Our customers want the air lines out of their small assembly cells, so I'd like an electric parallel jaw gripper that bolts in where a size 16 air gripper sits now. About 600 a year, dry indoor work, IP40. 6 mm total stroke, 40 N at each jaw, parts up to 0.25 kg moved at up to 10 m/s². A full open or close may take a second, and positions should repeat within 0.05 mm. Supply is 24 V, 7.2 W running. No extra box in the cabinet: the PLC sets force in 10 N steps, and position, over plain digital lines, and hears back whether the part is held or lost.

It has to take the brackets and fingertips people already own. Base: three M3 on the corners of a 22 x 15 mm rectangle, 3 mm dowels at the centre and near the fourth corner, 6.5 mm off the long centre line. Wide faces: M2.5 on the centre line at 16.9, 36.9 and 56.9 mm up, screws reaching 2 mm in, with a 2.5 mm dowel at 26.9 and a slot at 46.9. Narrow faces: four M3 on 17 x 16 mm, centred 52.9 mm up, 3 mm dowel and slot between. Fingertips bolt to 5 x 8 mm fingers, 15 mm apart closed, through two M3 holes 94 and 87 mm up. Neighbours leave us 42 x 26 x 110 mm, not counting the lead, which should leave a narrow side near the base and survive a 30 N tug. Keep it under 250 g.

We're a precision machine shop. There's €6,000 for tooling in total and one fitter to build them, and I want parts and labour under €450.

---

**What 40 N at a fingertip means inside**

Each jaw moves 3 mm and pushes 40 N. With friction of 0.1 at an oily part, two jaws hold 2 × 0.1 × 40 = 8 N. A 0.25 kg part lifted at 10 m/s² needs 0.25 × 19.8 = 5 N, so the force suits the payload.

The harder case is tilt. The load sits up to 16.3 mm above the rail and the drive pushes the jaw 2.5 mm below the rail's top, so each guide carries 40 × 18.8 mm = 0.75 N m. There is also an abuse case: one jaw meets a fixed part while the other is free, and takes the whole drive.

**Turning a motor into two opposed jaws**

The fingertip holes are 94 mm up, so there is height to spare and little width. A gear motor standing upright on the centre line uses that height. A screw with left and right threads would centre the jaws too, but its motor would lie across the body. The 47 mm gear motor is longer than the 42 mm allowed, and a right-angle drive adds parts. A disc with spiral slots fits, but its pins slide under load. Since grip force is set by motor current, I want rolling teeth and steadier friction.

So one pinion drives two racks in opposite directions. Module 0.5 with 12 teeth gives a 3 mm pitch radius and 57.3 degrees for the stroke. The even tooth count lets one rack drawing serve both sides. A profile shift of 0.4 avoids undercut teeth.

**A motor that leaves room for the face threads**

The wide faces need 2 mm of thread and a 2.7 mm deep tapping hole right over the motor. A 20 mm motor in a 20.6 mm bore leaves 2.7 mm of wall even at the full 26 mm depth, and the hole breaks through. A 16 mm motor in a 16.6 mm bore lets the body be 23.5 mm deep and leaves 0.55 mm under the hole.

Two racks need 2 × 40 × 0.003 = 0.24 N m. At 80% through teeth, racks and guide that is 0.30 N m. The motor gives 3 mN m, and through 186:1 at 65% that is 0.36 N m. Holding 40 N takes 2.5 mN m, 0.21 A and 1.5 W in the winding, within its rated 0.25 A. Holding all day in the closed body is to be tested for heat. A stroke is 29.6 motor turns: 0.3 s at 5,900 rpm. Current is limited to 0.345 A, or 0.5 N m at the pinion.

**When only one jaw bears**

With both jaws loaded, the rack forces on the pinion cancel. With one, the teeth push it sideways with up to 0.30 / (0.003 × cos 20°) = 106 N, or 177 N at the current limit. The gearbox bearings are 3.5 mm apart and the teeth stand 8 mm beyond the nearer one, which would see 3.3 times the load: 350 N against a static rating of about 74 N. So the pinion has a 4.97 mm journal on top, running in a 5 mm seat under the guide rail. It idles in normal gripping. What load it leaves on the bearings, given its play, must be worked out before release.

**Guiding a tall finger on a short foot**

A plain slide is cheapest. Even using the full 42 mm width its foot is about 17 mm long, so the tilt presses 44 N on each end. At 0.1 friction that eats 9 N of the 40, and it varies.

Each jaw therefore runs on two rows of five 2.5 mm balls in ground grooves. Five take 12.5 mm of the 14.1 mm foot. The 1.6 mm left covers the 1.5 mm that the balls roll relative to the jaw; a sixth does not fit. With the balls evenly spread, an end ball carries 752 × 5.64 / 159 = 27 N. I estimate 2,000 MPa of contact pressure, and about 3,000 when one jaw alone takes 0.50 × 0.8 / 0.003 = 133 N, against 3,950 for stainless 420 at 55 HRC. Loose balls in our own grooves also avoid buying slide units, which serves the cost aim. The price is fitting work: balls are picked by size for 0 to 0.002 mm of preload.

A 3 mm hardened pin pressed into each rack passes through a slot in the rail into the jaw. The slot's inner end is the closing stop, with 0.2 mm between the jaws' end plates. The racks meet the ends of their pocket 0.1 mm past full opening.

**Bodies that suit a machine shop and €6,000 of tooling**

The housing must hold the motor and a circuit board. Its board slots are 1.3 mm wide and 54.5 mm deep, beyond any practical cutter, so it is a hollow 6063 extrusion, sawn and milled. Its die takes one share of the tooling money and a small mould for the cable's strain relief the other. Cap and block are 6061, milled from bar. The block needs hard anodising, because the racks slide in it; the model still has plain black.

Rail and jaws are milled soft, then induction hardened only at the raceways, so the threads stay soft. Their grooves run out at both ends to let the grinding wheel through. Racks and pinion are case-hardened 16MnCr5. The ball rows' end plates are laser cut from 0.8 mm stainless, which needs no die.

**Controller and wires inside the body**

The board stands in the housing's slots, opposite the cable. A thermal pad takes the motor bridge's heat to the wall, and a 30 degree ramp squeezes it as the board slides in. A magnet on the motor's rear shaft faces an angle sensor, carried on an acetal spacer.

Eight cores serve supply, inputs' common, three inputs and two outputs. They cross a duct in the cap with the motor and encoder wires, and plug in at the board's lower edge. No wire moves. The strain relief's collar sits behind the housing wall and is trapped by the cap.

**Built from both ends by one fitter**

The block goes on the housing, the gear motor slides up from below and is screwed from above. Board, plugs, cable and cap follow. Then the racks are laid in, and the jaws and rail go on as one greased unit. A stop screw under each jaw keeps it from sliding off; it clears its slot by 0.2 mm at both ends of the stroke.

For service, the 7.4 mm pinion passes the 8 mm pilot bore, so the gear motor comes out with its pinion on. Plugs can be drawn with the board in place.

**Check against the brief**

- Size: met, 38 x 23.5 x 98 mm of 42 x 26 x 110 without the lead, whose strain relief stands out 14.8 mm. The open jaws' plates reach 18.8 mm from the centre, inside the body's 19.
- Mass: met by estimate, 220 g of 250 with only the first 45 mm of the lead (frame 178, jaws and racks 26, gearing 10, rotor 5).
- Stroke and mounting patterns: met, 6 mm, all holes as given.
- 40 N per jaw: met by calculation, 0.30 N m needed, 0.35 rated. Accuracy of the 10 N steps is to be tested, since gearbox friction enters.
- 0.25 kg at 10 m/s²: met at the 30 and 40 N settings with friction of 0.1 or more. The part needs 5 / (2 × 0.1) = 25 N per jaw, so the two lower settings are for lighter parts or slower moves. At 30 N that leaves 5 N for the steps' error, still to be tested.
- One second: opening takes about 0.3 s. Closing wholly at a third of the speed, to soften contact, takes 0.9 s plus acceleration; to be tested.
- 24 V, 7.2 W: met by calculation. At rated torque and full speed the motor takes about 4 W, 1.9 W at the rotor and 2.2 W in the winding. The logic adds 3.3 × 0.04 = 0.13 W, which leaves about 3 W for the outputs and losses.
- Repeatability of 0.05 mm: to be tested. I expect about 0.14 mm of backlash at a jaw, so positions must always be approached from one side.
- IP40: to be tested. The way in under a jaw is 0.2 mm high, and the relief under the rail leaves 0.5 mm open at both ends.
- Digital lines and held or lost signals: wired for; to be tested with the software. Three inputs give eight codes. One, with all lines off, changes nothing, or a stopped PLC could open the jaws. The other seven are enough for four forces and three positions, but not for every pairing of the two. So the controller takes force and position as separate codes, each only once it is steady, and remembers the last of each: 4 + 3 = 7 codes then set all 12 pairings, though changing both takes the PLC two steps.
- 30 N tug: to be tested. The collar sees 30 / 24 mm² = 1.2 MPa. The lead leaves a narrow side, 14 mm up, as asked.
- €450 and €6,000: not costed; quotes, and the fitter's hours at 600 a year, are needed before release. The bought gear motor, single rack drawing, loose balls and extruded housing serve the first; having only one die and one mould serves the second.

Weak spots: there is no brake, so the grip is not assured when power goes. A part thrown from the jaws can hurt someone, so I release the gripper only for cells with a guard that stops such a part, and its instructions must say so. Whether every cell has one is still to be asked of the customers. The angle sensor reads only within one motor turn, so the controller must home against an end stop at each start, which it cannot do with a part in the jaws. Whether the cells can empty the jaws before each restart is also unanswered. The wall between the rail's screw counterbores and the ball grooves is only 0.5 mm and hardens right through, so the first rails are checked there for cracks with dye penetrant, after grinding and before any is fitted. Its stress beside a loaded ball has yet to be calculated.

design.py (build123d, millimetres) builds the pieces and their assembly, and ends with product, the parts list, where each made piece names the folder of its shop programs. Its other words: bodies: what moves as one, the first standing still; joins: how the copies of a body hold; joints: a tree, each at 0 in the pose drawn; stops: copies that meet at the end of a range; loops: pins that close a linkage; couples: gears, screws, belts and cables; cables: drawn only; order: each copy with the way it comes from, and how far; show: about six seconds of the product at work; stands: false if it is held, hung or bolted down; mounted: what a wall, door or bench holds; yearly: how many are made in a year; spec: the ratings, loads, sizes and flows of such a product; drives: what moves each axis; tools: tool points with their payload; unit: two parts of one bought reducer or screw; tolerances: datums, sizes and fits that matter, by piece. Part 1 of 2:

FILE: design.py
"""Miniature electric parallel gripper: 6 mm stroke, 40 N, 24 V, with its controller built in."""
import math
from collections import namedtuple

from build123d import *


# ---- Envelope and stack
WIDTH, THICK = 38, 23.5
CORNER = 1  # chamfer on the upright corners of the black pieces
SEAM = 0.15  # edge break at the joint faces
LEAD_IN = 0.3
CAP_H, HOUSING_H, BLOCK_H, RAIL_H, FINGER_H = 9.5, 54.5, 9, 7.7, 17.3
BLOCK_Z = CAP_H + HOUSING_H
RAIL_Z = BLOCK_Z + BLOCK_H
RAIL_TOP = RAIL_Z + RAIL_H
STROKE = 3  # of each jaw

# ---- Blind holes: finished size and depth, drill and its depth, countersink, pitch (0 if reamed), drill point
Bore = namedtuple("Bore", "d depth drill drill_depth mouth pitch point", defaults=(0, 140))
BASE_THREAD = Bore(3, 4, 2.5, 5.5, 3.4, 0.5)
BASE_DOWEL = Bore(3, 3, 2.8, 3.6, 3.4)  # 3 +0.02/0
FACE_THREAD = Bore(2.5, 2, 2.05, 2.7, 2.8, 0.45, 180)
FACE_DOWEL = Bore(2.5, 2.5, 2.4, 2.5, 2.8, 0, 180)  # 2.5 +0.02/0
SIDE_THREAD = Bore(3.65, 4, 3.2, 4.8, 4.1, 0.5)  # EG M3 to DIN 8140, for a wire insert
SIDE_DOWEL = Bore(3, 3, 2.8, 3.6, 3.2)
STACK_THREAD = Bore(2.5, 6.5, 2.05, 7.8, 2.9, 0.45)
TIGHT_DOWEL = Bore(2, 3.5, 1.9, 4.5, 2.6)  # H7, a locating fit on an m6 pin, which the other piece shuts in
LOOSE_DOWEL = Bore(2.03, 3, 1.9, 3.6, 2.6)  # slip fit, with room for 0.02 of pitch error
PLATE_THREAD = Bore(1.6, 2.8, 1.25, 3.5, 1.9, 0.35)
PIN_SEAT = Bore(3.02, 2.6, 2.8, 3.1, 3.6)  # ground to a slip fit on the drive pin

# ---- Screws and dowels of the stack
SCREW_D, SCREW_CLEAR, HEAD_BORE, HEAD_DEPTH = 2.5, 2.9, 4.8, 2.7  # ISO 4762 M2.5
STACK_SCREW_L, RAIL_SCREW_L = 12, 10
STACK_SCREWS = [(sx * 6.25, sy * 8.5) for sx, sy in ((-1, -1), (1, -1), (1, 1), (-1, 1))]
RAIL_SCREWS = [(sx * 13.5, sy * 8.75) for sx, sy in ((-1, -1), (1, -1), (1, 1), (-1, 1))]
DOWEL_D, DOWEL_L = 2, 6
CAP_DOWELS = [(-15.5, 9), (15.5, 9)]  # on one side, so that the cap fits one way round
BLOCK_DOWELS = [(-9.6, -9.4), (9.6, 9.4)]
RAIL_DOWELS = [(0, -8.5), (0, 8.5)]
SOCKET_HEADS = {1.6: (3, 1.5), 2: (3.8, 1.5), 2.5: (4.5, 2)}  # ISO 4762: head diameter, key
KNURLS, KNURL_DEPTH = 24, 0.1  # straight knurl round the heads of the stack screws

# ---- Base cap
BASE_THREADS = [(-11, -7.5), (-11, 7.5), (11, 7.5)]
BASE_DOWELS = [(11, -6.5), (0, 0)]
BASE_EDGE = 0.3
NOTCH_W = 5.5
WELL_D, WELL_DEPTH = 16, 3  # room for the encoder plug
PLUG_BAY_L, PLUG_BAY_W = 9, 13  # room for the three plugs under the control board
DUCT_L, DUCT_W, DUCT_DEPTH, DUCT_R = 30, 10.4, 4.5, 2  # way for two layers of wires

# ---- Housing; heights count from the base
BAND_W, BAND_DEPTH = 14, 0.2
FACE_TOP, FACE_PITCH = RAIL_TOP - 23.8, 10
FACE_THREAD_Z = [FACE_TOP - k * FACE_PITCH for k in (0, 2, 4)]
FACE_SLOT_Z, FACE_DOWEL_Z = FACE_TOP - FACE_PITCH, FACE_TOP - 3 * FACE_PITCH
SLOT_PLAY = 1  # a locating slot is this much longer than wide
SIDE_Y, SIDE_Z, SIDE_PITCH = 8.5, 52.9, 8
INSERT_D = 3
INSERT_L, INSERT_SINK = 3, 0.25
MOTOR_BORE = 16.6
CAVITY_L, CAVITY_W, CAVITY_R = 32, 11.6, 0.4
BAY_L, BAY_W = 3, 14.4  # room for the parts on the board's inner face
BOARD_X, BOARD_SLOT_W, BOARD_SLOT_L = 11.5, 1.3, 17.4
RAMP_W, RAMP_L, RAMP_ANGLE, RAMP_TIP_R = 1, 9, 30, 0.2  # lead-in that squeezes the thermal pad, on the wall opposite the cable
CABLE_Z = 14
NECK_W = 8.6  # notch for the strain relief
END_WALL = (WIDTH - CAVITY_L) / 2

# ---- Gear motor, 16 mm frame
MOTOR_D, GEARBOX_L, MOTOR_L, RATIO = 16, 23, 24, 186
PILOT_D, PILOT_H, PILOT_PLAY = 8, 1.5, 0.03  # wider than the pinion, which stays on when the gear motor is changed
MOTOR_SCREWS = [(-6.5, 0), (6.5, 0)]
MOTOR_SCREW_D, MOTOR_SCREW_L, MOTOR_THREAD_L = 2, 5, 3.5
MOTOR_SCREW_CLEAR, MOTOR_HEAD_BORE, MOTOR_HEAD_DEPTH = 2.2, 4, 2.2
SHAFT_D, SHAFT_FLAT, SHAFT_L, SHAFT_PLAY = 3, 1, 9, 0.03  # flat measured from the axis
OUTPUT_BEARING = (3, 6, 2.5)  # MR63: bore, outside, width
ROTOR_BEARING = (1.5, 4, 2)  # 681X
FLANGE_T, RING_GEAR_D, MOTOR_CAP_T, STATOR_BORE, RUN_GAP = 6, 13, 3.5, 7, 0.25
SUN_L, RING_EDGE = 3, 0.1  # the rotor's reach into the first stage; edge of bearing rings
OUTPUT_BEARING_Z = [-OUTPUT_BEARING[2], -FLANGE_T]
ROTOR_BEARING_Z = [MOTOR_CAP_T - ROTOR_BEARING[2], MOTOR_L - MOTOR_CAP_T]
MOTOR_Z = BLOCK_Z - GEARBOX_L - MOTOR_L
LEAD_Z = MOTOR_Z + 1.5  # where the phase leads leave the rear cap

# ---- Pinion and racks; an even count of teeth lets both racks be alike
MODULE, TEETH, SHIFT, PRESSURE_ANGLE, BACKLASH = 0.5, 12, 0.4, 20, 0.02
PITCH_R, TOOTH_PITCH = MODULE * TEETH / 2, math.pi * MODULE
DATUM_Y = PITCH_R + SHIFT * MODULE  # from the pinion's axis to a rack's datum line
ADDENDUM, DEDENDUM = MODULE, 1.25 * MODULE
PINION_H, PINION_LIFT, PINION_EDGE = 4.5, 0.1, 0.15
JOURNAL_SEAT = Bore(5, 1.9, 4.8, 2.4, 5.6, 0, 180)  # ground, under the rail; it carries the pinion when one jaw alone meets the part
JOURNAL_D, JOURNAL_H = JOURNAL_SEAT.d - SHAFT_PLAY, 2  # on top of the pinion, inside its root circle so that the hob passes
JOURNAL_BORE = 3.1  # clears the broach
TURN = math.degrees(STROKE / PITCH_R)
POCKET_W, POCKET_DEPTH, POCKET_R = 10.6, 4.4, 1.75
RACK_PLAY, RACK_LIFT = 0.03, 0.015  # on each side, before the pocket is anodised; above and below; ground to the gauged pocket
OVERRUN = 0.1  # from the end of the stroke to the opening stop
RACK_W, RACK_H = POCKET_W - 2 * RACK_PLAY, POCKET_DEPTH - 2 * RACK_LIFT
RACK_TAIL, RACK_HEAD_L, RACK_CORNER_R, RACK_ROOT_R = 4.7, 6, 2, 1.6
RACK_GAPS = [k * TOOTH_PITCH for k in range(-3, 2)]
PIN_D, PIN_L, PIN_X = 3, 10, 10.5
PIN_PRESS = Bore(2.98, 3.6, 2.7, RACK_H, 3.6)  # press fit down to a shoulder
POCKET_L = 2 * (PIN_X + RACK_HEAD_L / 2 + STROKE + OVERRUN)  # its ends are the opening stops
POCKET_Z = RAIL_Z - POCKET_DEPTH
PINION_Z, MESH_Z = POCKET_Z + PINION_LIFT, POCKET_Z + POCKET_DEPTH / 2

# ---- Guide rail
CHANNEL_W, CHANNEL_DEPTH = 10, 3.9
UNDERCUT_W, UNDERCUT_DEPTH = 8, 0.5
LINE_Z, LINE_W, LINE_DEPTH = 3.9, 0.6, 0.2  # the fine groove along each side
RAIL_EDGE, RAIL_CORNER = 0.2, 0.3
BALL_D, BALL_Y, BALL_DROP = 2.5, 4.5, 1.7  # drop: below the rail's top
BALLS = 5  # in each row, which leaves them half the stroke to roll back in
PIN_SLOT_W, PIN_SLOT_L = 3.5, 6.5
PIN_SLOT_X = PIN_X - PIN_D / 2 + PIN_SLOT_L / 2  # its inner end is the closing stop

# ---- Raceways: gothic arches of 0.54 ball diameters, which touch the ball at 45 degrees
RACE_R = 1.35
RACE_OFFSET = (RACE_R - BALL_D / 2) / math.sqrt(2)  # of a flank's centre from the ball's, across and upright
RACE_ROOT_W, RACE_ROOT_REACH = 1, 1.35  # run-out for the wheel and store of grease; reach: from the ball's centre
RACE_MOUTH = BALL_D + 2 * LEAD_IN

# ---- Stop screws: one stands up from the rail into a slot under each jaw, and keeps the jaw in when the guide is off
STOP_X, STOP_SCREW_L, STOP_HEAD_BORE, STOP_HEAD_DEPTH = 6.5, 3, 3.3, 2
STOP_SLOT_W, STOP_SLOT_DEPTH = 2, 1.3  # 0.2 clear of the screw at both ends of the stroke, so that the drive never bears on it
STOP_SCREWS = [(STOP_X, 0), (-STOP_X, 0)]

# ---- Jaw and end plates; heights count from the rail's top
FINGER_X, FINGER_T, JAW_W, FINGER_EDGE = 7.5, 5, 8, 0.3
FOOT_IN, FOOT_OUT, FOOT_TOP, FOOT_DROP = 0.9, 15, 2, 3.7
FOOT_EDGE = 0.3
FOOT_L, FOOT_H, FINGER_MID = FOOT_OUT - FOOT_IN, FOOT_TOP + FOOT_DROP, FINGER_X + FINGER_T / 2
ROOT_RELIEF_H, ROOT_RELIEF_DEPTH = 0.6, 0.2
FINGER_THREAD = Bore(3, FINGER_T, 2.5, FINGER_T, 3.7, 0.5)  # through
FINGER_THREAD_Z = [FINGER_H - 4 - k * 7 for k in range(2)]
PLATE_T, PLATE_INSET, PLATE_R, EAR_D, EAR_R = 0.8, 0.1, 0.5, 1.8, 0.3
PLATE_SCREWS = [(-2, 0.2), (2, 0.2)]
SMALL_SCREW_D, SMALL_SCREW_CLEAR = 1.6, 1.8
PLATE_SCREW_L, PLATE_HEAD_D = 3, 2.8
CROSS_L, CROSS_W, CROSS_DEPTH = 1.7, 0.4, 0.8

# ---- Encoder
MAGNET_D, MAGNET_H, REAR_SHAFT_L = 6, 2, 3.2
SPACER_D, SPACER_BORE, SPACER_H = 15.5, 7.5, 5
SPIGOT_H, SPIGOT_PLAY = 0.8, 0.1  # boss on the motor's rear cap that centres the spacer
ENCODER_SCREWS = [(0, -5.5), (0, 5.5)]
ENCODER_SCREW_L, ENCODER_THREAD_L = 8, 3
BOARD_T = 1
ENCODER_Z = MOTOR_Z - SPACER_H - BOARD_T
ENCODER_MOUTH_X = -3.5

# ---- Control board; x runs across it, y up from its lower edge
BOARD_W, BOARD_L, BOARD_R = 17, 54.1, 1
MOUTH_Y = 1  # the sockets' mouths face down, so that the plugs stand out of the housing's open end
CABLE_SOCKET_X, MOTOR_SOCKET_X, ENCODER_SOCKET_X = 0, -4, 3.5
CABLE_WAYS, MOTOR_WAYS, ENCODER_WAYS = 8, 3, 4
BRIDGE_Y = 17  # the motor bridge, with the thermal pad behind it
PAD_W, FILM_W, FILM_T = 8, 9, 0.1
FILM_SLOPE, FILM_TAB = 6, 3  # the film's leading end slopes down to the board and is stuck there
PAD_T = CAVITY_L / 2 - BOARD_X - BOARD_T - FILM_T

# ---- JST SH connectors, 1 mm pitch
WAY_PITCH, SOCKET_L, SOCKET_H, SOCKET_END = 1, 4.25, 2.9, 1
NOSE_L, NOSE_H, NOSE_END, GRIP_L, GRIP_H, GRIP_END, KEY_W, KEY_H = 3, 1.9, 0.2, 2, 2.7, 0.5, 0.3, 0.6
KEY_CRUSH = 0.04  # the ribs are this much wider than their slots and lock by friction
WIRE_D = 0.7  # AWG 28

# ---- Cable and strain relief; lengths count from the housing's face
CABLE_D, CABLE_STRAIGHT, CABLE_SAG, CABLE_SAG_R, CABLE_TAIL = 7, 17, 7, 60, 15.5
RELIEF_L, RELIEF_ROOT_D, RELIEF_TIP_D, RELIEF_TIP_R = 14.8, 12.6, 10.6, 0.8
FLEX_SLOTS, FLEX_SLOT_W, FLEX_WEB, FLEX_CORE_D = [3.5 + k * 3.8 for k in range(3)], 1.6, 4.2, 8.4
COLLAR_W, COLLAR_T = 10.6, 1.5

ON_FLOOR = (Align.CENTER, Align.CENTER, Align.MIN)
HANGING = (Align.CENTER, Align.CENTER, Align.MAX)
UPSIDE_DOWN = Rot(180, 0, 0)


def blind_hole(hole):
    """The room of a drilled and then tapped or reamed hole: mouth at the origin, running to -Z."""
    r, pilot, mouth = hole.d / 2, hole.drill / 2, hole.mouth / 2
    tip = pilot / math.tan(math.radians(hole.point / 2))
    with BuildPart() as room:
        with BuildSketch(Plane.XZ):
            Polygon((0, 0), (0, -hole.drill_depth - tip), (pilot, -hole.drill_depth), (pilot, -hole.depth),
                    (r, -hole.depth), (r, r - mouth), (mouth, 0), align=None)
        revolve(axis=Axis.Z)
    return room.part


def on_top(points, z):
    return [Pos(x, y, z) for x, y in points]


def underneath(points, z=0):
    return [Pos(x, y, z) * UPSIDE_DOWN for x, y in points]


def body_outline():
    with BuildSketch() as outline:
        Rectangle(WIDTH, THICK)
        chamfer(outline.vertices(), CORNER)
    return outline.sketch


def cavity_outline():
    """The extrusion's void: motor bore, and at each end a bay and a pair of board slots."""
    with BuildSketch() as void:
        Circle(MOTOR_BORE / 2)
        Rectangle(CAVITY_L, CAVITY_W)
        with GridLocations(2 * BOARD_X - BAY_L, 0, 2, 1):
            Rectangle(BAY_L, BAY_W)
        with GridLocations(2 * BOARD_X + BOARD_SLOT_W, 0, 2, 1):
            Rectangle(BOARD_SLOT_W, BOARD_SLOT_L)
        fillet(void.vertices(), CAVITY_R)
    return void.sketch


def arch_outline(width):
    """Round about the cable's axis above, square down to the cap below."""
    with BuildSketch() as arch:
        with BuildLine():
            Polyline((-width / 2, 0), (-width / 2, CAP_H - CABLE_Z), (width / 2, CAP_H - CABLE_Z), (width / 2, 0))
            CenterArc((0, 0), width / 2, 0, 180)
        make_face()
    return arch.sketch


def rack_outline(width=RACK_W):
    """A full-width head for the drive pin, and a bar for the teeth along one side."""
    back, crest = width / 2, DATUM_Y - ADDENDUM
    inner, outer = PIN_X - RACK_HEAD_L / 2, PIN_X + RACK_HEAD_L / 2
    with BuildSketch() as outline:
        Polygon((-RACK_TAIL, -back), (outer, -back), (outer, back), (inner, back), (inner, -crest), (-RACK_TAIL, -crest), align=None)
        fillet(outline.vertices().group_by(Axis.X)[-1], RACK_CORNER_R)
        fillet(outline.vertices().sort_by_distance((inner, -crest))[0], RACK_ROOT_R)
    return outline.sketch


def finger_outline():
    with BuildSketch() as outline:
        with Locations((FINGER_MID, 0)):
            Rectangle(FINGER_T, JAW_W)
        chamfer(outline.vertices(), FINGER_EDGE)
    return outline.sketch


def rail_outline():
    with BuildSketch() as outline:
        Rectangle(WIDTH, THICK)
        chamfer(outline.vertices(), RAIL_CORNER)
    return outline.sketch


def race_mouths(start, end, z):
    """Both ends of both raceways, facing outward."""
    return [Pos(x, y, z) * Rot(0, turn, 0) for x, turn in ((start, -90), (end, 90)) for y in (-BALL_Y, BALL_Y)]


def race_outline():
    """The room of a row of balls, half in the rail and half in the jaw: four arched flanks, which each touch the ball."""
    with BuildSketch() as room:
        Rectangle(2 * RACE_R, 2 * RACE_R)
        for centre in GridLocations(2 * RACE_OFFSET, 2 * RACE_OFFSET, 2, 2):
            with Locations(centre):
                Circle(RACE_R, mode=Mode.INTERSECT)
        Rectangle(2 * RACE_ROOT_REACH, RACE_ROOT_W)
    return room.sketch


def plate_outline():
    """The foot's section, with an ear that reaches into each raceway."""
    with BuildSketch() as outline:
        with Locations((0, (FOOT_TOP - FOOT_DROP) / 2)):
            RectangleRounded(JAW_W, FOOT_H - 2 * PLATE_INSET, PLATE_R)
        with Locations((0, -BALL_DROP)):
            SlotCenterToCenter(2 * BALL_Y, EAR_D)
        fillet([v for side in (-1, 1) for v in outline.vertices().sort_by_distance((side * JAW_W / 2, -BALL_DROP))[:2]], EAR_R)
    return outline.sketch


def make_base_cap():
    with BuildPart() as cap:
        extrude(body_outline(), CAP_H)
        chamfer(cap.edges().group_by(Axis.Z)[0], BASE_EDGE)
        chamfer(cap.edges().group_by(Axis.Z)[-1], SEAM)
        with BuildSketch():  # counterbores, open to the wide faces
            for x, y in STACK_SCREWS:
                SlotCenterPoint((x, math.copysign(THICK / 2, y)), (x, y), NOTCH_W)
        extrude(amount=HEAD_DEPTH, mode=Mode.SUBTRACT)
        with Locations(*on_top(STACK_SCREWS, CAP_H)):
            Hole(SCREW_CLEAR / 2)
        with Locations(*underneath(BASE_THREADS)):
            add(blind_hole(BASE_THREAD), mode=Mode.SUBTRACT)
        with Locations(*underneath(BASE_DOWELS)):
            add(blind_hole(BASE_DOWEL), mode=Mode.SUBTRACT)
        with Locations(*on_top(CAP_DOWELS, CAP_H)):
            add(blind_hole(LOOSE_DOWEL), mode=Mode.SUBTRACT)
        with Locations((0, 0, CAP_H)):
            Hole(WELL_D / 2, WELL_DEPTH)
        with BuildSketch(Plane.XY.offset(CAP_H)):
            with Locations((BOARD_X, 0)):
                RectangleRounded(PLUG_BAY_L, PLUG_BAY_W, DUCT_R)
        extrude(amount=-WELL_DEPTH, mode=Mode.SUBTRACT)
        with BuildSketch(Plane.XY.offset(CAP_H)):
            RectangleRounded(DUCT_L, DUCT_W, DUCT_R)
        extrude(amount=-DUCT_DEPTH, mode=Mode.SUBTRACT)
    return cap.part


def make_housing():
    with BuildPart() as housing:
        extrude(body_outline(), HOUSING_H)
        chamfer(housing.edges().filter_by(Plane.XY), SEAM)
        extrude(cavity_outline(), HOUSING_H, mode=Mode.SUBTRACT)
        chamfer(housing.faces().sort_by(Axis.Z)[0].inner_wires()[0].edges(), LEAD_IN)
        with BuildSketch():  # ramp for the thermal pad
            with Locations((CAVITY_L / 2 - RAMP_TIP_R, 0)):
                SlotCenterToCenter(RAMP_L, 2 * (RAMP_W + RAMP_TIP_R), rotation=90)
        extrude(amount=(RAMP_W + RAMP_TIP_R / 2) / math.tan(math.radians(RAMP_ANGLE)), taper=RAMP_ANGLE, mode=Mode.SUBTRACT)
        for side in (1, -1):
            wide = Plane((0, side * (BAND_DEPTH - THICK / 2), -CAP_H), x_dir=(side, 0, 0), z_dir=(0, -side, 0))
            with BuildSketch(wide):  # recessed band
                with Locations((0, CAP_H + HOUSING_H / 2)):
                    Rectangle(BAND_W, HOUSING_H)
            extrude(amount=BAND_DEPTH, mode=Mode.SUBTRACT)
            with BuildSketch(wide):  # locating slot
                with Locations((0, FACE_SLOT_Z)):
                    SlotCenterToCenter(SLOT_PLAY, FACE_DOWEL.d, rotation=90)
            extrude(amount=-FACE_DOWEL.depth, mode=Mode.SUBTRACT)
            with Locations(wide), Locations(*[(0, z) for z in FACE_THREAD_Z]):
                add(blind_hole(FACE_THREAD), mode=Mode.SUBTRACT)
            with Locations(wide), Locations((0, FACE_DOWEL_Z)):
                CounterSinkHole(FACE_DOWEL.d / 2, FACE_DOWEL.mouth / 2, FACE_DOWEL.depth, counter_sink_angle=90)

            narrow = Plane((side * WIDTH / 2, 0, SIDE_Z - CAP_H), x_dir=(0, side, 0), z_dir=(side, 0, 0))
            with BuildSketch(narrow):  # locating slot
                with Locations((-SIDE_Y, 0)):
                    SlotCenterToCenter(SLOT_PLAY, SIDE_DOWEL.d)
            extrude(amount=-SIDE_DOWEL.depth, mode=Mode.SUBTRACT)
            with Locations(narrow), GridLocations(2 * SIDE_Y, 2 * SIDE_PITCH, 2, 2):
                add(blind_hole(SIDE_THREAD), mode=Mode.SUBTRACT)
            with Locations(narrow), Locations((SIDE_Y, 0)):
                add(blind_hole(SIDE_DOWEL), mode=Mode.SUBTRACT)
        with BuildSketch(Plane.YZ.offset(-WIDTH / 2)):  # cable notch
            with Locations((0, CABLE_Z - CAP_H)):
                add(arch_outline(NECK_W))
        extrude(amount=END_WALL, mode=Mode.SUBTRACT)
        with Locations(*underneath(STACK_SCREWS), *on_top(STACK_SCREWS, HOUSING_H)):
            add(blind_hole(STACK_THREAD), mode=Mode.SUBTRACT)
        with Locations(*underneath(CAP_DOWELS), *on_top(BLOCK_DOWELS, HOUSING_H)):
            add(blind_hole(TIGHT_DOWEL), mode=Mode.SUBTRACT)
    return housing.part


def make_upper_block():
    with BuildPart() as block:
        extrude(body_outline(), BLOCK_H)
        chamfer(block.edges().filter_by(Plane.XY), SEAM)
        with BuildSketch(Plane.XY.offset(BLOCK_H)):  # rack pocket
            RectangleRounded(POCKET_L, POCKET_W, POCKET_R)
        extrude(amount=-POCKET_DEPTH, mode=Mode.SUBTRACT)
        chamfer(block.faces().sort_by(Axis.Z)[-1].inner_wires()[0].edges(), LEAD_IN)
        with Locations(UPSIDE_DOWN):  # seat of the gearbox pilot
            CounterSinkHole(PILOT_D / 2, PILOT_D / 2 + LEAD_IN, counter_sink_angle=90)
        with Locations(*on_top(MOTOR_SCREWS, BLOCK_H - POCKET_DEPTH)):
            CounterBoreHole(MOTOR_SCREW_CLEAR / 2, MOTOR_HEAD_BORE / 2, MOTOR_HEAD_DEPTH)
        with Locations(*on_top(STACK_SCREWS, BLOCK_H)):
            CounterBoreHole(SCREW_CLEAR / 2, HEAD_BORE / 2, HEAD_DEPTH)
        with Locations(*on_top(RAIL_SCREWS, BLOCK_H)):
            add(blind_hole(STACK_THREAD), mode=Mode.SUBTRACT)
        with Locations(*on_top(RAIL_DOWELS, BLOCK_H)):
            add(blind_hole(TIGHT_DOWEL), mode=Mode.SUBTRACT)
        with Locations(*underneath(BLOCK_DOWELS)):
            add(blind_hole(LOOSE_DOWEL), mode=Mode.SUBTRACT)
    return block.part


def make_guide_rail():
    with BuildPart() as rail:
        extrude(rail_outline(), RAIL_H)
        chamfer(rail.edges().group_by(Axis.Z)[-1], RAIL_EDGE)
        with BuildSketch(Plane.YZ):
            with Locations((0, RAIL_H - CHANNEL_DEPTH / 2)):
                Rectangle(CHANNEL_W, CHANNEL_DEPTH)
            with Locations((0, RAIL_H - BALL_DROP)), GridLocations(2 * BALL_Y, 0, 2, 1):
                add(race_outline())
            with Locations((0, UNDERCUT_DEPTH / 2)):
                Rectangle(UNDERCUT_W, UNDERCUT_DEPTH)
            with Locations((0, LINE_Z)), GridLocations(THICK - LINE_DEPTH, 0, 2, 1):
                Rectangle(LINE_DEPTH, LINE_W)
        extrude(amount=WIDTH / 2, both=True, mode=Mode.SUBTRACT)
        with Locations(*race_mouths(-WIDTH / 2, WIDTH / 2, RAIL_H - BALL_DROP)):
            Cone(0, RACE_MOUTH / 2, RACE_MOUTH / 2, align=HANGING, mode=Mode.SUBTRACT)
        with BuildSketch():  # slots for the drive pins
            with GridLocations(2 * PIN_SLOT_X, 0, 2, 1):
                SlotOverall(PIN_SLOT_L, PIN_SLOT_W)
        extrude(amount=RAIL_H, mode=Mode.SUBTRACT)
        with Locations(*on_top(RAIL_SCREWS, RAIL_H)):
            CounterBoreHole(SCREW_CLEAR / 2, HEAD_BORE / 2, HEAD_DEPTH)
        with Locations(*underneath(STOP_SCREWS)):
            CounterBoreHole(SMALL_SCREW_D / 2, STOP_HEAD_BORE / 2, STOP_HEAD_DEPTH)
        with Locations(*underneath(RAIL_DOWELS)):
            add(blind_hole(LOOSE_DOWEL), mode=Mode.SUBTRACT)
        with Locations(*underneath([(0, 0)], UNDERCUT_DEPTH)):
            add(blind_hole(JOURNAL_SEAT), mode=Mode.SUBTRACT)
    return rail.part


def make_jaw():
    with BuildPart() as jaw:
        with Locations((FOOT_IN + FOOT_L / 2, 0, FOOT_TOP)):
            Box(FOOT_L, JAW_W, FOOT_H, align=HANGING)
        chamfer(jaw.edges().group_by(Axis.Z)[-1].filter_by(Axis.Y), FOOT_EDGE)
        extrude(finger_outline(), FINGER_H)
        chamfer(jaw.edges().group_by(Axis.Z)[-1], FINGER_EDGE)
        with Locations((FINGER_MID, 0, FOOT_TOP)), GridLocations(FINGER_T - ROOT_RELIEF_DEPTH, 0, 2, 1):
            Box(ROOT_RELIEF_DEPTH, JAW_W, ROOT_RELIEF_H, align=ON_FLOOR, mode=Mode.SUBTRACT)
        with BuildSketch(Plane.YZ):  # raceways
            with Locations((0, -BALL_DROP)), GridLocations(2 * BALL_Y, 0, 2, 1):
                add(race_outline())
        extrude(amount=FOOT_OUT, mode=Mode.SUBTRACT)
        with Locations(*race_mouths(FOOT_IN, FOOT_OUT, -BALL_DROP)):
            Cone(0, RACE_MOUTH / 2, RACE_MOUTH / 2, align=HANGING, mode=Mode.SUBTRACT)
        with BuildSketch(Plane.XY.offset(-FOOT_DROP)):  # slot for the stop screw
            with Locations((STOP_X - STROKE / 2, 0)):
                SlotCenterToCenter(STROKE, STOP_SLOT_W)
        extrude(amount=STOP_SLOT_DEPTH, mode=Mode.SUBTRACT)
        with Locations(*[Pos(x, 0, z) * Rot(0, turn, 0) for x, turn in ((FINGER_X + FINGER_T, 90), (FINGER_X, -90)) for z in FINGER_THREAD_Z]):
            CounterSinkHole(FINGER_THREAD.d / 2, FINGER_THREAD.mouth / 2, FINGER_T / 2, counter_sink_angle=90)
        with Locations(*[Pos(x, y, z) * Rot(0, turn, 0) for x, turn in ((FOOT_OUT, 90), (FOOT_IN, -90)) for y, z in PLATE_SCREWS]):
            add(blind_hole(PLATE_THREAD), mode=Mode.SUBTRACT)
        with Locations(*underneath([(PIN_X, 0)], -FOOT_DROP)):
            add(blind_hole(PIN_SEAT), mode=Mode.SUBTRACT)
    return jaw.part


def make_end_plate():
    with BuildPart() as plate:
        extrude(plate_outline(), PLATE_T)
        with Locations(*on_top(PLATE_SCREWS, PLATE_T)):
            CounterSinkHole(SMALL_SCREW_CLEAR / 2, PLATE_HEAD_D / 2, counter_sink_angle=90)
    return plate.part


def make_rack():
    slope = math.tan(math.radians(PRESSURE_ANGLE))
    half = TOOTH_PITCH / 4 + BACKLASH / 2
    root, crest = half - DEDENDUM * slope, half + ADDENDUM * slope
    with BuildPart() as rack:
        extrude(rack_outline(), RACK_H)
        with BuildSketch():  # tooth gaps
            with Locations(*[(x, -DATUM_Y) for x in RACK_GAPS]):
                Polygon((-root, -DEDENDUM), (root, -DEDENDUM), (crest, ADDENDUM), (-crest, ADDENDUM), align=None)
        extrude(amount=RACK_H, mode=Mode.SUBTRACT)
        with Locations((PIN_X, 0, RACK_H)):
            add(blind_hole(PIN_PRESS), mode=Mode.SUBTRACT)
    return rack.part


def flank_point(radius, side):
    """A point on the involute flank of the pinion's tooth that lies along +X."""
    pressure = math.radians(PRESSURE_ANGLE)
    here = math.acos(min(1, PITCH_R * math.cos(pressure) / radius))
    thickness = TOOTH_PITCH / 2 + 2 * SHIFT * MODULE * math.tan(pressure) - BACKLASH
    angle = thickness / (2 * PITCH_R) + (math.tan(pressure) - pressure) - (math.tan(here) - here)
    return radius * math.cos(angle), side * radius * math.sin(angle)


def make_pinion():
    root, tip, base = DATUM_Y - DEDENDUM, DATUM_Y + ADDENDUM, PITCH_R * math.cos(math.radians(PRESSURE_ANGLE))
    radii = [base + (tip + BACKLASH - base) * (k / 6) ** 1.5 for k in range(7)]
    with BuildPart() as pinion:
        Cylinder(tip, PINION_H, align=ON_FLOOR)
        chamfer(pinion.edges().filter_by(GeomType.CIRCLE), PINION_EDGE)
        with BuildSketch(mode=Mode.PRIVATE) as tooth:
            with BuildLine():
                for side in (-1, 1):
                    Line((0, 0), flank_point(base, side))
                    Spline(*[flank_point(r, side) for r in radii])
                Line(flank_point(radii[-1], -1), flank_point(radii[-1], 1))
            make_face()
        with BuildSketch():
            Circle(root)
            with PolarLocations(0, TEETH):
                add(tooth.sketch)
        extrude(amount=PINION_H, mode=Mode.INTERSECT)
        with Locations((0, 0, PINION_H)):
            Cylinder(JOURNAL_D / 2, JOURNAL_H, align=ON_FLOOR)
        chamfer(pinion.edges().group_by(Axis.Z)[-1], LEAD_IN)
        with Locations((0, 0, PINION_H + JOURNAL_H)):
            Hole(JOURNAL_BORE / 2, JOURNAL_H)
        extrude(d_outline(0), PINION_H, mode=Mode.SUBTRACT)
        Cone(SHAFT_D / 2 + LEAD_IN, 0, SHAFT_D / 2 + LEAD_IN, align=ON_FLOOR, mode=Mode.SUBTRACT)
    return pinion.part


def d_outline(play):
    """Section of the gearbox shaft with its flat."""
    with BuildSketch() as section:
        Circle((SHAFT_D - play) / 2)
        with Locations((SHAFT_FLAT - play / 2, 0)):
            Rectangle(SHAFT_D, SHAFT_D, align=(Align.MIN, Align.CENTER), mode=Mode.SUBTRACT)
    return section.sketch


def make_encoder_spacer():
    with BuildPart() as spacer:
        Cylinder(SPACER_D / 2, SPACER_H, align=ON_FLOOR)
        Hole(SPACER_BORE / 2)
        chamfer(spacer.edges().group_by(Axis.Z)[-1], LEAD_IN)
        with Locations(*ENCODER_SCREWS):
            Hole(SMALL_SCREW_CLEAR / 2)
    return spacer.part


def make_encoder_board():
    with BuildPart() as board:
        Cylinder(SPACER_D / 2, BOARD_T, align=ON_FLOOR)
        with Locations(*ENCODER_SCREWS):
            Hole(SMALL_SCREW_CLEAR / 2)
    return board.part


def make_control_board():
    with BuildPart() as board:
        with BuildSketch():
            RectangleRounded(BOARD_W, BOARD_L, BOARD_R, align=(Align.CENTER, Align.MIN))
        extrude(amount=BOARD_T)
    return board.part


def make_strain_relief():
    """Origin on the cable's axis in the housing's face; the sleeve points to -X."""
    with BuildPart() as relief:
        with BuildSketch() as side:
            Polygon((0, 0), (0, RELIEF_ROOT_D / 2), (-RELIEF_L, RELIEF_TIP_D / 2), (-RELIEF_L, 0), align=None)
            fillet(side.vertices().sort_by_distance((-RELIEF_L, RELIEF_TIP_D / 2))[0], RELIEF_TIP_R)
        revolve(axis=Axis.X)
        for row, x in enumerate(FLEX_SLOTS):  # the webs turn a quarter from row to row
            with BuildSketch(Plane.YZ.offset(-x)):
                Circle(RELIEF_ROOT_D / 2)
                Circle(FLEX_CORE_D / 2, mode=Mode.SUBTRACT)
                Rectangle(FLEX_WEB, 2 * RELIEF_ROOT_D, rotation=90 * row, mode=Mode.SUBTRACT)
            extrude(amount=FLEX_SLOT_W / 2, both=True, mode=Mode.SUBTRACT)
        extrude(Plane.YZ * arch_outline(NECK_W), END_WALL)
        extrude(Plane.YZ.offset(END_WALL) * arch_outline(COLLAR_W), COLLAR_T)
        with Locations(Plane.YZ):
            Hole(CABLE_D / 2)
    return relief.part


# ---- Bought parts
def make_cable():
    with BuildPart() as cable:
        with BuildLine(Plane.XZ):
            held = Line((END_WALL + COLLAR_T, 0), (-CABLE_STRAIGHT, 0))
            sag = CenterArc((-CABLE_STRAIGHT, -CABLE_SAG_R), CABLE_SAG_R, 90, CABLE_SAG)
            Line(sag @ 1, sag @ 1 + (sag % 1) * CABLE_TAIL)
        with BuildSketch(Plane.YZ.offset((held @ 0).X)):
            Circle(CABLE_D / 2)
        sweep()
    return cable.part


def make_gearbox_case():
    """Origin in the mounting face."""
    with BuildPart() as case:
        Cylinder(MOTOR_D / 2, GEARBOX_L, align=HANGING)
        Cylinder((PILOT_D - PILOT_PLAY) / 2, PILOT_H, align=ON_FLOOR)
        chamfer(case.edges().group_by(Axis.Z)[-1], LEAD_IN)
        with Locations((0, 0, -FLANGE_T)):
            Cylinder(RING_GEAR_D / 2, GEARBOX_L, align=HANGING, mode=Mode.SUBTRACT)
        with Locations(*[(0, 0, z) for z in OUTPUT_BEARING_Z]):
            Cylinder(OUTPUT_BEARING[1] / 2, OUTPUT_BEARING[2], align=ON_FLOOR, mode=Mode.SUBTRACT)
        Hole(SHAFT_D / 2 + RUN_GAP)
        with Locations(*MOTOR_SCREWS):
            Hole(MOTOR_SCREW_D / 2, MOTOR_THREAD_L)
    return case.part


def make_gearbox_shaft():
    """Origin in the mounting face."""
    with BuildPart() as shaft:
        with Locations((0, 0, -FLANGE_T - RUN_GAP)):
            Cylinder(RING_GEAR_D / 2 - RUN_GAP, GEARBOX_L - FLANGE_T - 2 * RUN_GAP, align=HANGING)
            Cylinder((SHAFT_D - SHAFT_PLAY) / 2, FLANGE_T + RUN_GAP + SHAFT_L, align=ON_FLOOR)
        chamfer(shaft.edges().group_by(Axis.Z)[-1], LEAD_IN)
        with Locations((SHAFT_FLAT - SHAFT_PLAY / 2, 0, PINION_Z + LEAD_IN - BLOCK_Z)):  # the flat's end stops the pinion
            Box(SHAFT_D, SHAFT_D, SHAFT_L, align=(Align.MIN, Align.CENTER, Align.MIN), mode=Mode.SUBTRACT)
        with Locations((0, 0, -GEARBOX_L)):
            Hole(ROTOR_BEARING[0] / 2 + RUN_GAP, SUN_L + RUN_GAP)
    return shaft.part


def make_motor_stator():
    """Origin in the rear face."""
    with BuildPart() as stator:
        Cylinder(MOTOR_D / 2, MOTOR_L, align=ON_FLOOR)
        Cylinder((SPACER_BORE - SPIGOT_PLAY) / 2, SPIGOT_H, align=HANGING)
        with Locations((0, 0, MOTOR_L / 2)):
            Cylinder(STATOR_BORE / 2, MOTOR_L - 2 * MOTOR_CAP_T, mode=Mode.SUBTRACT)
        with Locations(*[(0, 0, z) for z in ROTOR_BEARING_Z]):
            Cylinder(ROTOR_BEARING[1] / 2, ROTOR_BEARING[2], align=ON_FLOOR, mode=Mode.SUBTRACT)
        Hole(ROTOR_BEARING[0] / 2 + RUN_GAP)
        with Locations(*ENCODER_SCREWS):
            Hole(SMALL_SCREW_D / 2, ENCODER_THREAD_L)
    return stator.part


def make_motor_rotor():
    """Origin in the motor's rear face."""
    with BuildPart() as rotor:
        with Locations((0, 0, -REAR_SHAFT_L)):
            Cylinder((ROTOR_BEARING[0] - SHAFT_PLAY) / 2, REAR_SHAFT_L + MOTOR_L + SUN_L, align=ON_FLOOR)
        chamfer(rotor.edges().filter_by(GeomType.CIRCLE), LEAD_IN)
        with Locations((0, 0, MOTOR_L / 2)):
            Cylinder(STATOR_BORE / 2 - RUN_GAP, MOTOR_L - 2 * (MOTOR_CAP_T + RUN_GAP))
    return rotor.part


def ring(bore, outside, height):
    with BuildPart() as part:
        Cylinder(outside / 2, height, align=ON_FLOOR)
        Hole(bore / 2)
        chamfer(part.edges().filter_by(GeomType.CIRCLE), RING_EDGE)
    return part.part


def make_output_bearing():
    return ring(*OUTPUT_BEARING)


def make_rotor_bearing():
    return ring(*ROTOR_BEARING)


def make_encoder_magnet():
    return ring(ROTOR_BEARING[0], MAGNET_D, MAGNET_H)


def make_thread_insert():
    return ring(INSERT_D, SIDE_THREAD.d, INSERT_L)


def make_guide_ball():
    with BuildPart() as ball:
        Sphere(BALL_D / 2)
    return ball.part


def dowel_pin(d, length):
    with BuildPart() as pin:
        Cylinder(d / 2, length, align=ON_FLOOR)
        chamfer(pin.edges().filter_by(GeomType.CIRCLE), d / 10)
    return pin.part


def make_drive_pin():
    return dowel_pin(PIN_D, PIN_L)


def make_dowel():
    return dowel_pin(DOWEL_D, DOWEL_L)


def socket_screw(d, length):
    head, key = SOCKET_HEADS[d]
    with BuildPart() as screw:
        Cylinder(head / 2, d, align=ON_FLOOR)
        Cylinder(d / 2, length, align=HANGING)
        rims = screw.edges().filter_by(GeomType.CIRCLE).group_by(Axis.Z)
        chamfer(rims[0] + rims[-1], d / 10)
        with BuildSketch(Plane.XY.offset(d)):
            RegularPolygon(key / 2, 6, major_radius=False)
        extrude(amount=-0.55 * d, mode=Mode.SUBTRACT)
    return screw.part


def make_stack_screw():
    with BuildPart() as screw:
        add(socket_screw(SCREW_D, STACK_SCREW_L))
        with BuildSketch():
            with PolarLocations(SOCKET_HEADS[SCREW_D][0] / 2, KNURLS):
                RegularPolygon(KNURL_DEPTH, 4)
        extrude(amount=SCREW_D, mode=Mode.SUBTRACT)
    return screw.part


def make_rail_screw():
    return socket_screw(SCREW_D, RAIL_SCREW_L)


def make_motor_screw():
    return socket_screw(MOTOR_SCREW_D, MOTOR_SCREW_L)


def make_encoder_screw():
    return socket_screw(SMALL_SCREW_D, ENCODER_SCREW_L)


def make_stop_screw():
    return socket_screw(SMALL_SCREW_D, STOP_SCREW_L)


def make_plate_screw():
    """Countersunk precision screw with a cross recess; origin in the head's top."""
    with BuildPart() as screw:
        Cylinder(SMALL_SCREW_D / 2, PLATE_SCREW_L, align=HANGING)
        chamfer(screw.edges().group_by(Axis.Z)[0], SMALL_SCREW_D / 10)
        Cone(SMALL_SCREW_D / 2, PLATE_HEAD_D / 2, (PLATE_HEAD_D - SMALL_SCREW_D) / 2, align=HANGING)
        with BuildSketch(Plane.XZ, Plane.YZ):
            Polygon((-CROSS_L / 2, 0), (-CROSS_W, -CROSS_DEPTH), (CROSS_W, -CROSS_DEPTH), (CROSS_L / 2, 0), align=None)
        extrude(amount=CROSS_W / 2, both=True, mode=Mode.SUBTRACT)
    return screw.part


def nose_outline(ways, crush=0):
    """Section of a plug's nose; the ribs lie off its middle, so that it enters one way up."""
    width = ways * WAY_PITCH + 2 * NOSE_END
    with BuildSketch(Plane.XZ) as nose:
        with Locations((0, SOCKET_H / 2)):
            Rectangle(width, NOSE_H)
            Rectangle(width + 2 * KEY_W + crush, KEY_H, align=(Align.CENTER, Align.MAX))
    return nose.sketch


def socket(ways):
    """Side-entry socket standing on z = 0, its mouth at y = 0 and open to -Y."""
    with BuildPart() as shell:
        Box(ways * WAY_PITCH + 2 * SOCKET_END, SOCKET_L, SOCKET_H, align=(Align.CENTER, Align.MIN, Align.MIN))
        extrude(nose_outline(ways), NOSE_L, dir=(0, 1, 0), mode=Mode.SUBTRACT)
    return shell.part


def plug(ways):
    with BuildPart() as shell:
        with Locations((0, -GRIP_L / 2, SOCKET_H / 2)):
            Box(ways * WAY_PITCH + 2 * GRIP_END, GRIP_L, GRIP_H)
        extrude(nose_outline(ways, KEY_CRUSH), NOSE_L, dir=(0, 1, 0))
        chamfer(shell.edges().group_by(Axis.Y)[-1].sort_by(SortBy.LENGTH)[-2:], LEAD_IN)
    return shell.part


def make_cable_socket():
    return socket(CABLE_WAYS)


def make_cable_plug():
    return plug(CABLE_WAYS)


def make_motor_socket():
    return socket(MOTOR_WAYS)


def make_motor_plug():
    return plug(MOTOR_WAYS)


def make_encoder_socket():
    return socket(ENCODER_WAYS)


def make_encoder_plug():
    return plug(ENCODER_WAYS)


def make_thermal_pad():
    with BuildPart() as pad:
        Box(PAD_W, PAD_W, PAD_T, align=HANGING)
    return pad.part


def make_insulator():
    """Origin on the board, under the pad's middle. It is the pad's shoe: the wall pulls it taut as the board slides in."""
    toe = PAD_W / 2 + FILM_SLOPE
    inside = [(-FILM_W / 2, -PAD_T), (PAD_W / 2, -PAD_T), (toe, 0), (toe + FILM_TAB, 0)]
    with BuildPart() as film:
        with BuildSketch(Plane.YZ):
            Polygon(*[(y, z - FILM_T) for y, z in inside], *reversed(inside), align=None)
        extrude(amount=FILM_W / 2, both=True)
    return film.part

# ---- Places
SIDES = [Rot(0, 0, 0), Rot(0, 0, 180)]  # right, left
JAW_AT = [side * Pos(0, 0, RAIL_TOP) for side in SIDES]
FACING_X = Location(Plane.YZ)
PLATE_AT = [jaw * end * FACING_X for jaw in JAW_AT for end in (Pos(FOOT_IN, 0, 0) * Rot(0, 0, 180), Pos(FOOT_OUT, 0, 0))]
BALL_X = [FOOT_IN + (k + 0.5) * FOOT_L / BALLS for k in range(BALLS)]
BALL_AT = [jaw * Pos(x, y, -BALL_DROP) for jaw in JAW_AT for x in BALL_X for y in (-BALL_Y, BALL_Y)]
INSERT_AT = [side * Pos(WIDTH / 2 - INSERT_SINK - INSERT_L, y, SIDE_Z + z) * FACING_X
             for side in SIDES for y in (-SIDE_Y, SIDE_Y) for z in (-SIDE_PITCH, SIDE_PITCH)]
DOWEL_AT = (on_top(CAP_DOWELS, CAP_H + TIGHT_DOWEL.depth - DOWEL_L) + on_top(BLOCK_DOWELS, BLOCK_Z - TIGHT_DOWEL.depth)
            + on_top(RAIL_DOWELS, RAIL_Z - TIGHT_DOWEL.depth))
BOARD_AT = Pos(BOARD_X + BOARD_T, 0, CAP_H) * Rot(0, 0, 180) * FACING_X  # opposite the cable
CABLE_PORT = BOARD_AT * Pos(CABLE_SOCKET_X, MOUTH_Y, 0) * Rot(0, 180, 0)
MOTOR_PORT = BOARD_AT * Pos(MOTOR_SOCKET_X, MOUTH_Y, BOARD_T)
ENCODER_PORTS = [BOARD_AT * Pos(ENCODER_SOCKET_X, MOUTH_Y, BOARD_T), Pos(ENCODER_MOUTH_X, 0, ENCODER_Z) * Rot(0, 0, -90) * Rot(0, 180, 0)]
CABLE_AT = Pos(-WIDTH / 2, 0, CABLE_Z)

if __name__ == "__main__":
    jaw, end_plate, plate_screw, guide_ball = make_jaw(), make_end_plate(), make_plate_screw(), make_guide_ball()
    rack, drive_pin, dowel, thread_insert = make_rack(), make_drive_pin(), make_dowel(), make_thread_insert()
    stack_screw, rail_screw, motor_screw, encoder_screw = make_stack_screw(), make_rail_screw(), make_motor_screw(), make_encoder_screw()
    stop_screw, output_bearing, rotor_bearing = make_stop_screw(), make_output_bearing(), make_rotor_bearing()
    encoder_socket, encoder_plug = make_encoder_socket(), make_encoder_plug()
    assembly = Compound(children=[
        Location((0, 0, 0)) * make_base_cap(),  # Base cap-1
        Location((0, 0, CAP_H)) * make_housing(),  # Housing-1
        Location((0, 0, BLOCK_Z)) * make_upper_block(),  # Upper block-1
        Location((0, 0, RAIL_Z)) * make_guide_rail(),  # Guide rail-1
        *[place * jaw for place in JAW_AT],  # Jaw
        *[place * end_plate for place in PLATE_AT],  # End plate
        *[place * seat * plate_screw for place in PLATE_AT for seat in on_top(PLATE_SCREWS, PLATE_T)],  # Plate screw
        *[place * guide_ball for place in BALL_AT],  # Guide ball
        *[side * Pos(0, 0, POCKET_Z + RACK_LIFT) * rack for side in SIDES],  # Rack
        *[side * Pos(PIN_X, 0, RAIL_Z - RACK_LIFT - PIN_PRESS.depth) * drive_pin for side in SIDES],  # Drive pin
        Location((0, 0, PINION_Z)) * make_pinion(),  # Pinion-1
        Location((0, 0, BLOCK_Z)) * make_gearbox_case(),  # Gearbox case-1
        Location((0, 0, BLOCK_Z)) * make_gearbox_shaft(),  # Gearbox shaft-1
        *[Pos(0, 0, BLOCK_Z + z) * output_bearing for z in OUTPUT_BEARING_Z],  # Output bearing
        Location((0, 0, MOTOR_Z)) * make_motor_stator(),  # Motor stator-1
        Location((0, 0, MOTOR_Z)) * make_motor_rotor(),  # Motor rotor-1
        *[Pos(0, 0, MOTOR_Z + z) * rotor_bearing for z in ROTOR_BEARING_Z],  # Rotor bearing
        Location((0, 0, MOTOR_Z - REAR_SHAFT_L)) * make_encoder_magnet(),  # Encoder magnet-1
        Location((0, 0, MOTOR_Z - SPACER_H)) * make_encoder_spacer(),  # Encoder spacer-1
        Location((0, 0, ENCODER_Z)) * make_encoder_board(),  # Encoder board-1
        BOARD_AT * make_control_board(),  # Control board-1
        BOARD_AT * Pos(0, BRIDGE_Y, 0) * make_thermal_pad(),  # Thermal pad-1
        BOARD_AT * Pos(0, BRIDGE_Y, 0) * make_insulator(),  # Insulator-1
        CABLE_PORT * make_cable_socket(),  # Cable socket-1
        CABLE_PORT * make_cable_plug(),  # Cable plug-1
        MOTOR_PORT * make_motor_socket(),  # Motor socket-1
        MOTOR_PORT * make_motor_plug(),  # Motor plug-1
        *[place * encoder_socket for place in ENCODER_PORTS],  # Encoder socket
        *[place * encoder_plug for place in ENCODER_PORTS],  # Encoder plug
        CABLE_AT * make_strain_relief(),  # Strain relief-1
        CABLE_AT * make_cable(),  # Cable-1
        *[place * dowel for place in DOWEL_AT],  # Dowel
        *[place * thread_insert for place in INSERT_AT],  # Thread insert
        *[place * stack_screw for place in underneath(STACK_SCREWS, HEAD_DEPTH) + on_top(STACK_SCREWS, RAIL_Z - HEAD_DEPTH)],  # Stack screw
        *[place * rail_screw for place in on_top(RAIL_SCREWS, RAIL_TOP - HEAD_DEPTH)],  # Rail screw
        *[place * stop_screw for place in underneath(STOP_SCREWS, RAIL_Z + STOP_HEAD_DEPTH)],  # Stop screw
        *[place * motor_screw for place in on_top(MOTOR_SCREWS, POCKET_Z - MOTOR_HEAD_DEPTH)],  # Motor screw
        *[place * encoder_screw for place in underneath(ENCODER_SCREWS, ENCODER_Z)],  # Encoder screw
    ])


def copies(name, first, last):
    return [f"{name}-{k}" for k in range(first, last + 1)]


def jaw_body(n):
    """All that slides with jaw n (1 right, 2 left)."""
    return [f"Jaw-{n}", *copies("End plate", 2 * n - 1, 2 * n),
            *copies("Plate screw", 4 * n - 3, 4 * n), *copies("Guide ball", 2 * BALLS * (n - 1) + 1, 2 * BALLS * n)]


def guide_steps(n, way):
    """Jaw n with its inner plate slides into the rail; the balls follow in pairs, the outer plate shuts them in, and the stop screw keeps it there."""
    outside, inside = [way, 0, 0], [-way, 0, 0]
    return [{"group": f"jaw {n}", "steps": [
                {"put": [f"Jaw-{n}"]},
                {"put": [f"End plate-{2 * n - 1}"], "from": inside, "travel": 6},
                {"put": copies("Plate screw", 4 * n - 3, 4 * n - 2), "from": inside, "travel": 6}]},
            {"put": [f"@jaw {n}"], "from": outside, "travel": 24},
            *[{"put": copies("Guide ball", k + 1, k + 2), "from": outside, "travel": 22} for k in range(2 * BALLS * (n - 1), 2 * BALLS * n, 2)],
            {"put": [f"End plate-{2 * n}"], "from": outside, "travel": 10},
            {"put": copies("Plate screw", 4 * n - 1, 4 * n), "from": outside, "travel": 10},
            {"put": [f"Stop screw-{n}"], "from": DOWN, "travel": 8}]


def ways(count):
    """Each contact's distance from the middle of its connector."""
    return [(k - (count - 1) / 2) * WAY_PITCH for k in range(count)]


def wire(colour, *points):
    return {"d": WIRE_D, "finish": f"{colour} plastic", "through": [["frame", list(at), list(Vector(way).normalized())] for at, way in points]}


def rise(x, y, z, aside=0):
    """A wire's last bend, from its layer in the duct up into its plug."""
    return ((x - (PLUG_Z - z), y, z), RIGHT), ((x, y + aside, PLUG_Z), UP)


UP, DOWN, RIGHT, LEFT = [0, 0, 1], [0, 0, -1], [1, 0, 0], [-1, 0, 0]
PLUG_Z = CAP_H + MOUTH_Y - GRIP_L
INNER_PLUG_X, OUTER_PLUG_X = BOARD_X - SOCKET_H / 2, BOARD_X + BOARD_T + SOCKET_H / 2
JACKET_X, ENCODER_PLUG_Z = COLLAR_T - CAVITY_L / 2, ENCODER_Z - SOCKET_H / 2
BEND_R, CORE_SPREAD, LAYER = 2.2, 0.8, 0.75  # of the wires
SPLAY = 0.5  # the inner plugs stand this much further out than their wires run
MOTOR_LANE_Y, ENCODER_LANE_Y = -MOTOR_SOCKET_X - SPLAY, SPLAY - ENCODER_SOCKET_X
LOOP_X = -9  # where the motor's and the encoder's wires turn back
LOWER_Z, UPPER_Z = (CAP_H - DUCT_DEPTH + (k + 0.5) * LAYER for k in range(2))
GEAR_MOTOR = f"brushless planetary gear motor 16 mm, 24 V 0.25 A, 3 mN m, gearbox {RATIO}:1 for 0.4 N m (0.6 peak) on ball bearings, rear shaft"
GUIDE_STEEL = "stainless steel 420"
GEAR_STEEL = "case-hardening steel 16MnCr5"
BLACK = "black anodised"

product = {
    "name": "Electric parallel gripper, 6 mm stroke, 40 N",
    "yearly": 600,
    "pieces": {
        "Base cap": {"folder": "base_cap", "material": "aluminium 6061-T6", "finish": BLACK},
        "Housing": {"folder": "housing", "material": "aluminium 6063-T6", "finish": BLACK},
        "Upper block": {"folder": "upper_block", "material": "aluminium 6061-T6", "finish": BLACK},
        "Guide rail": {"folder": "guide_rail", "material": GUIDE_STEEL, "finish": "stainless steel"},
        "Jaw": {"folder": "jaw", "material": GUIDE_STEEL, "finish": "stainless steel"},
        "End plate": {"folder": "end_plate", "material": "stainless steel 304", "finish": "stainless steel"},
        "Rack": {"folder": "rack", "material": GEAR_STEEL, "finish": "blackened steel"},
        "Pinion": {"folder": "pinion", "material": GEAR_STEEL, "finish": "blackened steel"},
        "Encoder spacer": {"folder": "encoder_spacer", "material": "acetal (POM)", "finish": "white plastic"},
        "Encoder board": {"folder": "encoder_board", "material": "FR4", "finish": "green plastic"},
        "Control board": {"folder": "control_board", "material": "FR4", "finish": "green plastic"},
        "Strain relief": {"folder": "strain_relief", "material": "TPU", "finish": "black rubber"},
        # Only the first 45 mm of the lead to the cell are drawn
        "Cable": {"bought": "PUR robot cable, 8 cores, 7 mm, 30 V 1 A", "material": "PUR and copper", "finish": "black rubber", "grams": 3},
        "Gearbox case": {"bought": GEAR_MOTOR, "material": "steel", "finish": "steel", "grams": 16, "threads": [
            {"male": False, "d": MOTOR_SCREW_D, "pitch": 0.4, "from": [x, y, 0], "to": [x, y, -MOTOR_THREAD_L]} for x, y in MOTOR_SCREWS]},
        "Gearbox shaft": {"bought": GEAR_MOTOR, "material": "steel", "finish": "ground steel", "grams": 9},
        "Output bearing": {"bought": GEAR_MOTOR, "material": "steel", "finish": "chrome", "grams": 0.3},
        "Motor stator": {"bought": GEAR_MOTOR, "material": "steel", "finish": "blackened steel", "grams": 19, "threads": [
            {"male": False, "d": SMALL_SCREW_D, "pitch": PLATE_THREAD.pitch, "from": [x, y, 0], "to": [x, y, ENCODER_THREAD_L]} for x, y in ENCODER_SCREWS]},
        "Motor rotor": {"bought": GEAR_MOTOR, "material": "steel", "finish": "ground steel", "grams": 4},
        "Rotor bearing": {"bought": GEAR_MOTOR, "material": "steel", "finish": "chrome", "grams": 0.1},
        "Encoder magnet": {"bought": "NdFeB ring magnet 6 x 1.5 x 2, N35SH, magnetised across", "material": "NdFeB", "finish": "nickel", "grams": 0.5},
        # The balls come sorted in steps of 0.001; each jaw is gauged in its rail and takes the size that gives 0 to 0.002 of preload.
        "Guide ball": {"bought": "BALL 2.5"},
        "Drive pin": {"bought": "hardened dowel pin 3 m6 x 10, steel, ISO 8734", "material": "hardened steel, 60 HRC", "finish": "ground steel", "grams": 0.55},
        "Dowel": {"bought": "hardened dowel pin 2 m6 x 6, steel, ISO 8734", "material": "hardened steel, 60 HRC", "finish": "ground steel", "grams": 0.15},
        "Stack screw": {"bought": "ISO4762 M2.5x12", "finish": "nickel"},
        "Rail screw": {"bought": "ISO4762 M2.5x10", "finish": "nickel"},
        "Stop screw": {"bought": "ISO4762 M1.6x3", "finish": "stainless steel"},
        "Motor screw": {"bought": "ISO4762 M2x5"},
        "Encoder screw": {"bought": "ISO4762 M1.6x8", "finish": "stainless steel"},
        "Plate screw": {"bought": "countersunk precision screw M1.6x3, cross recess, JCIS 10-70", "material": "stainless steel", "finish": "nickel", "grams": 0.06,
                        "threads": [{"male": True, "d": SMALL_SCREW_D, "pitch": PLATE_THREAD.pitch, "from": [0, 0, -PLATE_T], "to": [0, 0, -PLATE_SCREW_L]}]},
        "Thread insert": {"bought": "wire thread insert M3 x 3, DIN 8140", "material": "stainless steel", "finish": "stainless steel", "grams": 0.07, "threads": [
            {"male": male, "d": d, "pitch": SIDE_THREAD.pitch, "from": [0, 0, INSERT_L], "to": [0, 0, 0]} for male, d in ((True, SIDE_THREAD.d), (False, INSERT_D))]},
        "Cable socket": {"bought": "JST SH socket SM08B-SRSS-TB, 50 V 1 A", "material": "PA", "finish": "ivory plastic", "grams": 0.15},
        "Cable plug": {"bought": "JST SH plug SHR-08V-S, 50 V 1 A", "material": "PBT", "finish": "white plastic", "grams": 0.1},
        "Motor socket": {"bought": "JST SH socket SM03B-SRSS-TB, 50 V 1 A", "material": "PA", "finish": "ivory plastic", "grams": 0.07},
        "Motor plug": {"bought": "JST SH plug SHR-03V-S, 50 V 1 A", "material": "PBT", "finish": "white plastic", "grams": 0.05},
        "Encoder socket": {"bought": "JST SH socket SM04B-SRSS-TB, 50 V 1 A", "material": "PA", "finish": "ivory plastic", "grams": 0.09},
        "Encoder plug": {"bought": "JST SH plug SHR-04V-S, 50 V 1 A", "material": "PBT", "finish": "white plastic", "grams": 0.06},
        # The pad is drawn as it sits, squeezed by 15% as it rides up the ramp under its film; it presses the board against its slots.
        "Thermal pad": {"bought": "self-adhesive thermal gap pad 8 x 8 x 4, 3 W/mK", "material": "silicone", "finish": "light blue rubber", "grams": 0.6},
        "Insulator": {"bought": "self-adhesive polyimide film 9 x 18.5 x 0.1", "material": "polyimide", "finish": "#c8801e plastic", "grams": 0.02},
    },
    # The balls roll half as far as the jaw that they are listed with
    "bodies": {
        "frame": ["Base cap-1", "Housing-1", "Upper block-1", "Guide rail-1"],
        "rotor": ["Motor rotor-1", "Encoder magnet-1"],
        "pinion": ["Gearbox shaft-1", "Pinion-1"],
        "right rack": ["Rack-1", "Drive pin-1"],
        "left rack": ["Rack-2", "Drive pin-2"],
        "right jaw": jaw_body(1),
        "left jaw": jaw_body(2),
    },
    # All screws are set with medium threadlocker; raceways, teeth, the pinion's journal and the rack pocket are greased.
    "joins": [
        ["Drive pin-1", "Rack-1", "press"], ["Drive pin-2", "Rack-2", "press"],
        ["Pinion-1", "Gearbox shaft-1", "glue"], ["Encoder magnet-1", "Motor rotor-1", "glue"],
        # The plugs are no press fits: they hold by their friction lock and come out by hand
        ["Cable socket-1", "Control board-1", "solder"], ["Cable plug-1", "Cable socket-1", "press"],
        ["Motor socket-1", "Control board-1", "solder"], ["Motor plug-1", "Motor socket-1", "press"],
        ["Encoder socket-1", "Control board-1", "solder"], ["Encoder plug-1", "Encoder socket-1", "press"],
        ["Encoder socket-2", "Encoder board-1", "solder"], ["Encoder plug-2", "Encoder socket-2", "press"],
        ["Thermal pad-1", "Control board-1", "glue"], ["Insulator-1", "Thermal pad-1", "glue"], ["Insulator-1", "Control board-1", "glue"],
        ["Strain relief-1", "Cable-1", "overmould"],
    ],
    "joints": [
        {"name": "pinion", "type": "hinge", "on": "frame", "moves": "pinion", "at": [0, 0, MESH_Z], "axis": UP, "range": [0, TURN]},
        {"name": "rotor", "type": "hinge", "on": "frame", "moves": "rotor", "at": [0, 0, MOTOR_Z + MOTOR_L / 2], "axis": UP},
        {"name": "right rack", "type": "slide", "on": "frame", "moves": "right rack", "at": [0, -PITCH_R, MESH_Z], "axis": RIGHT, "range": [0, STROKE]},
        {"name": "left rack", "type": "slide", "on": "frame", "moves": "left rack", "at": [0, PITCH_R, MESH_Z], "axis": LEFT, "range": [0, STROKE]},
        {"name": "right jaw", "type": "slide", "on": "frame", "moves": "right jaw", "at": [PIN_X, 0, RAIL_TOP - BALL_DROP], "axis": RIGHT, "range": [0, STROKE]},
        {"name": "left jaw", "type": "slide", "on": "frame", "moves": "left jaw", "at": [-PIN_X, 0, RAIL_TOP - BALL_DROP], "axis": LEFT, "range": [0, STROKE]},
    ],
    "couples": [
        {"follows": "rotor", "drive": "pinion", "ratio": RATIO, "between": ["Motor rotor-1", "Gearbox shaft-1"], "unit": True},
        {"follows": "right rack", "drive": "pinion", "ratio": STROKE / TURN, "between": ["Rack-1", "Pinion-1"]},
        {"follows": "left rack", "drive": "pinion", "ratio": STROKE / TURN, "between": ["Rack-2", "Pinion-1"]},
    ],
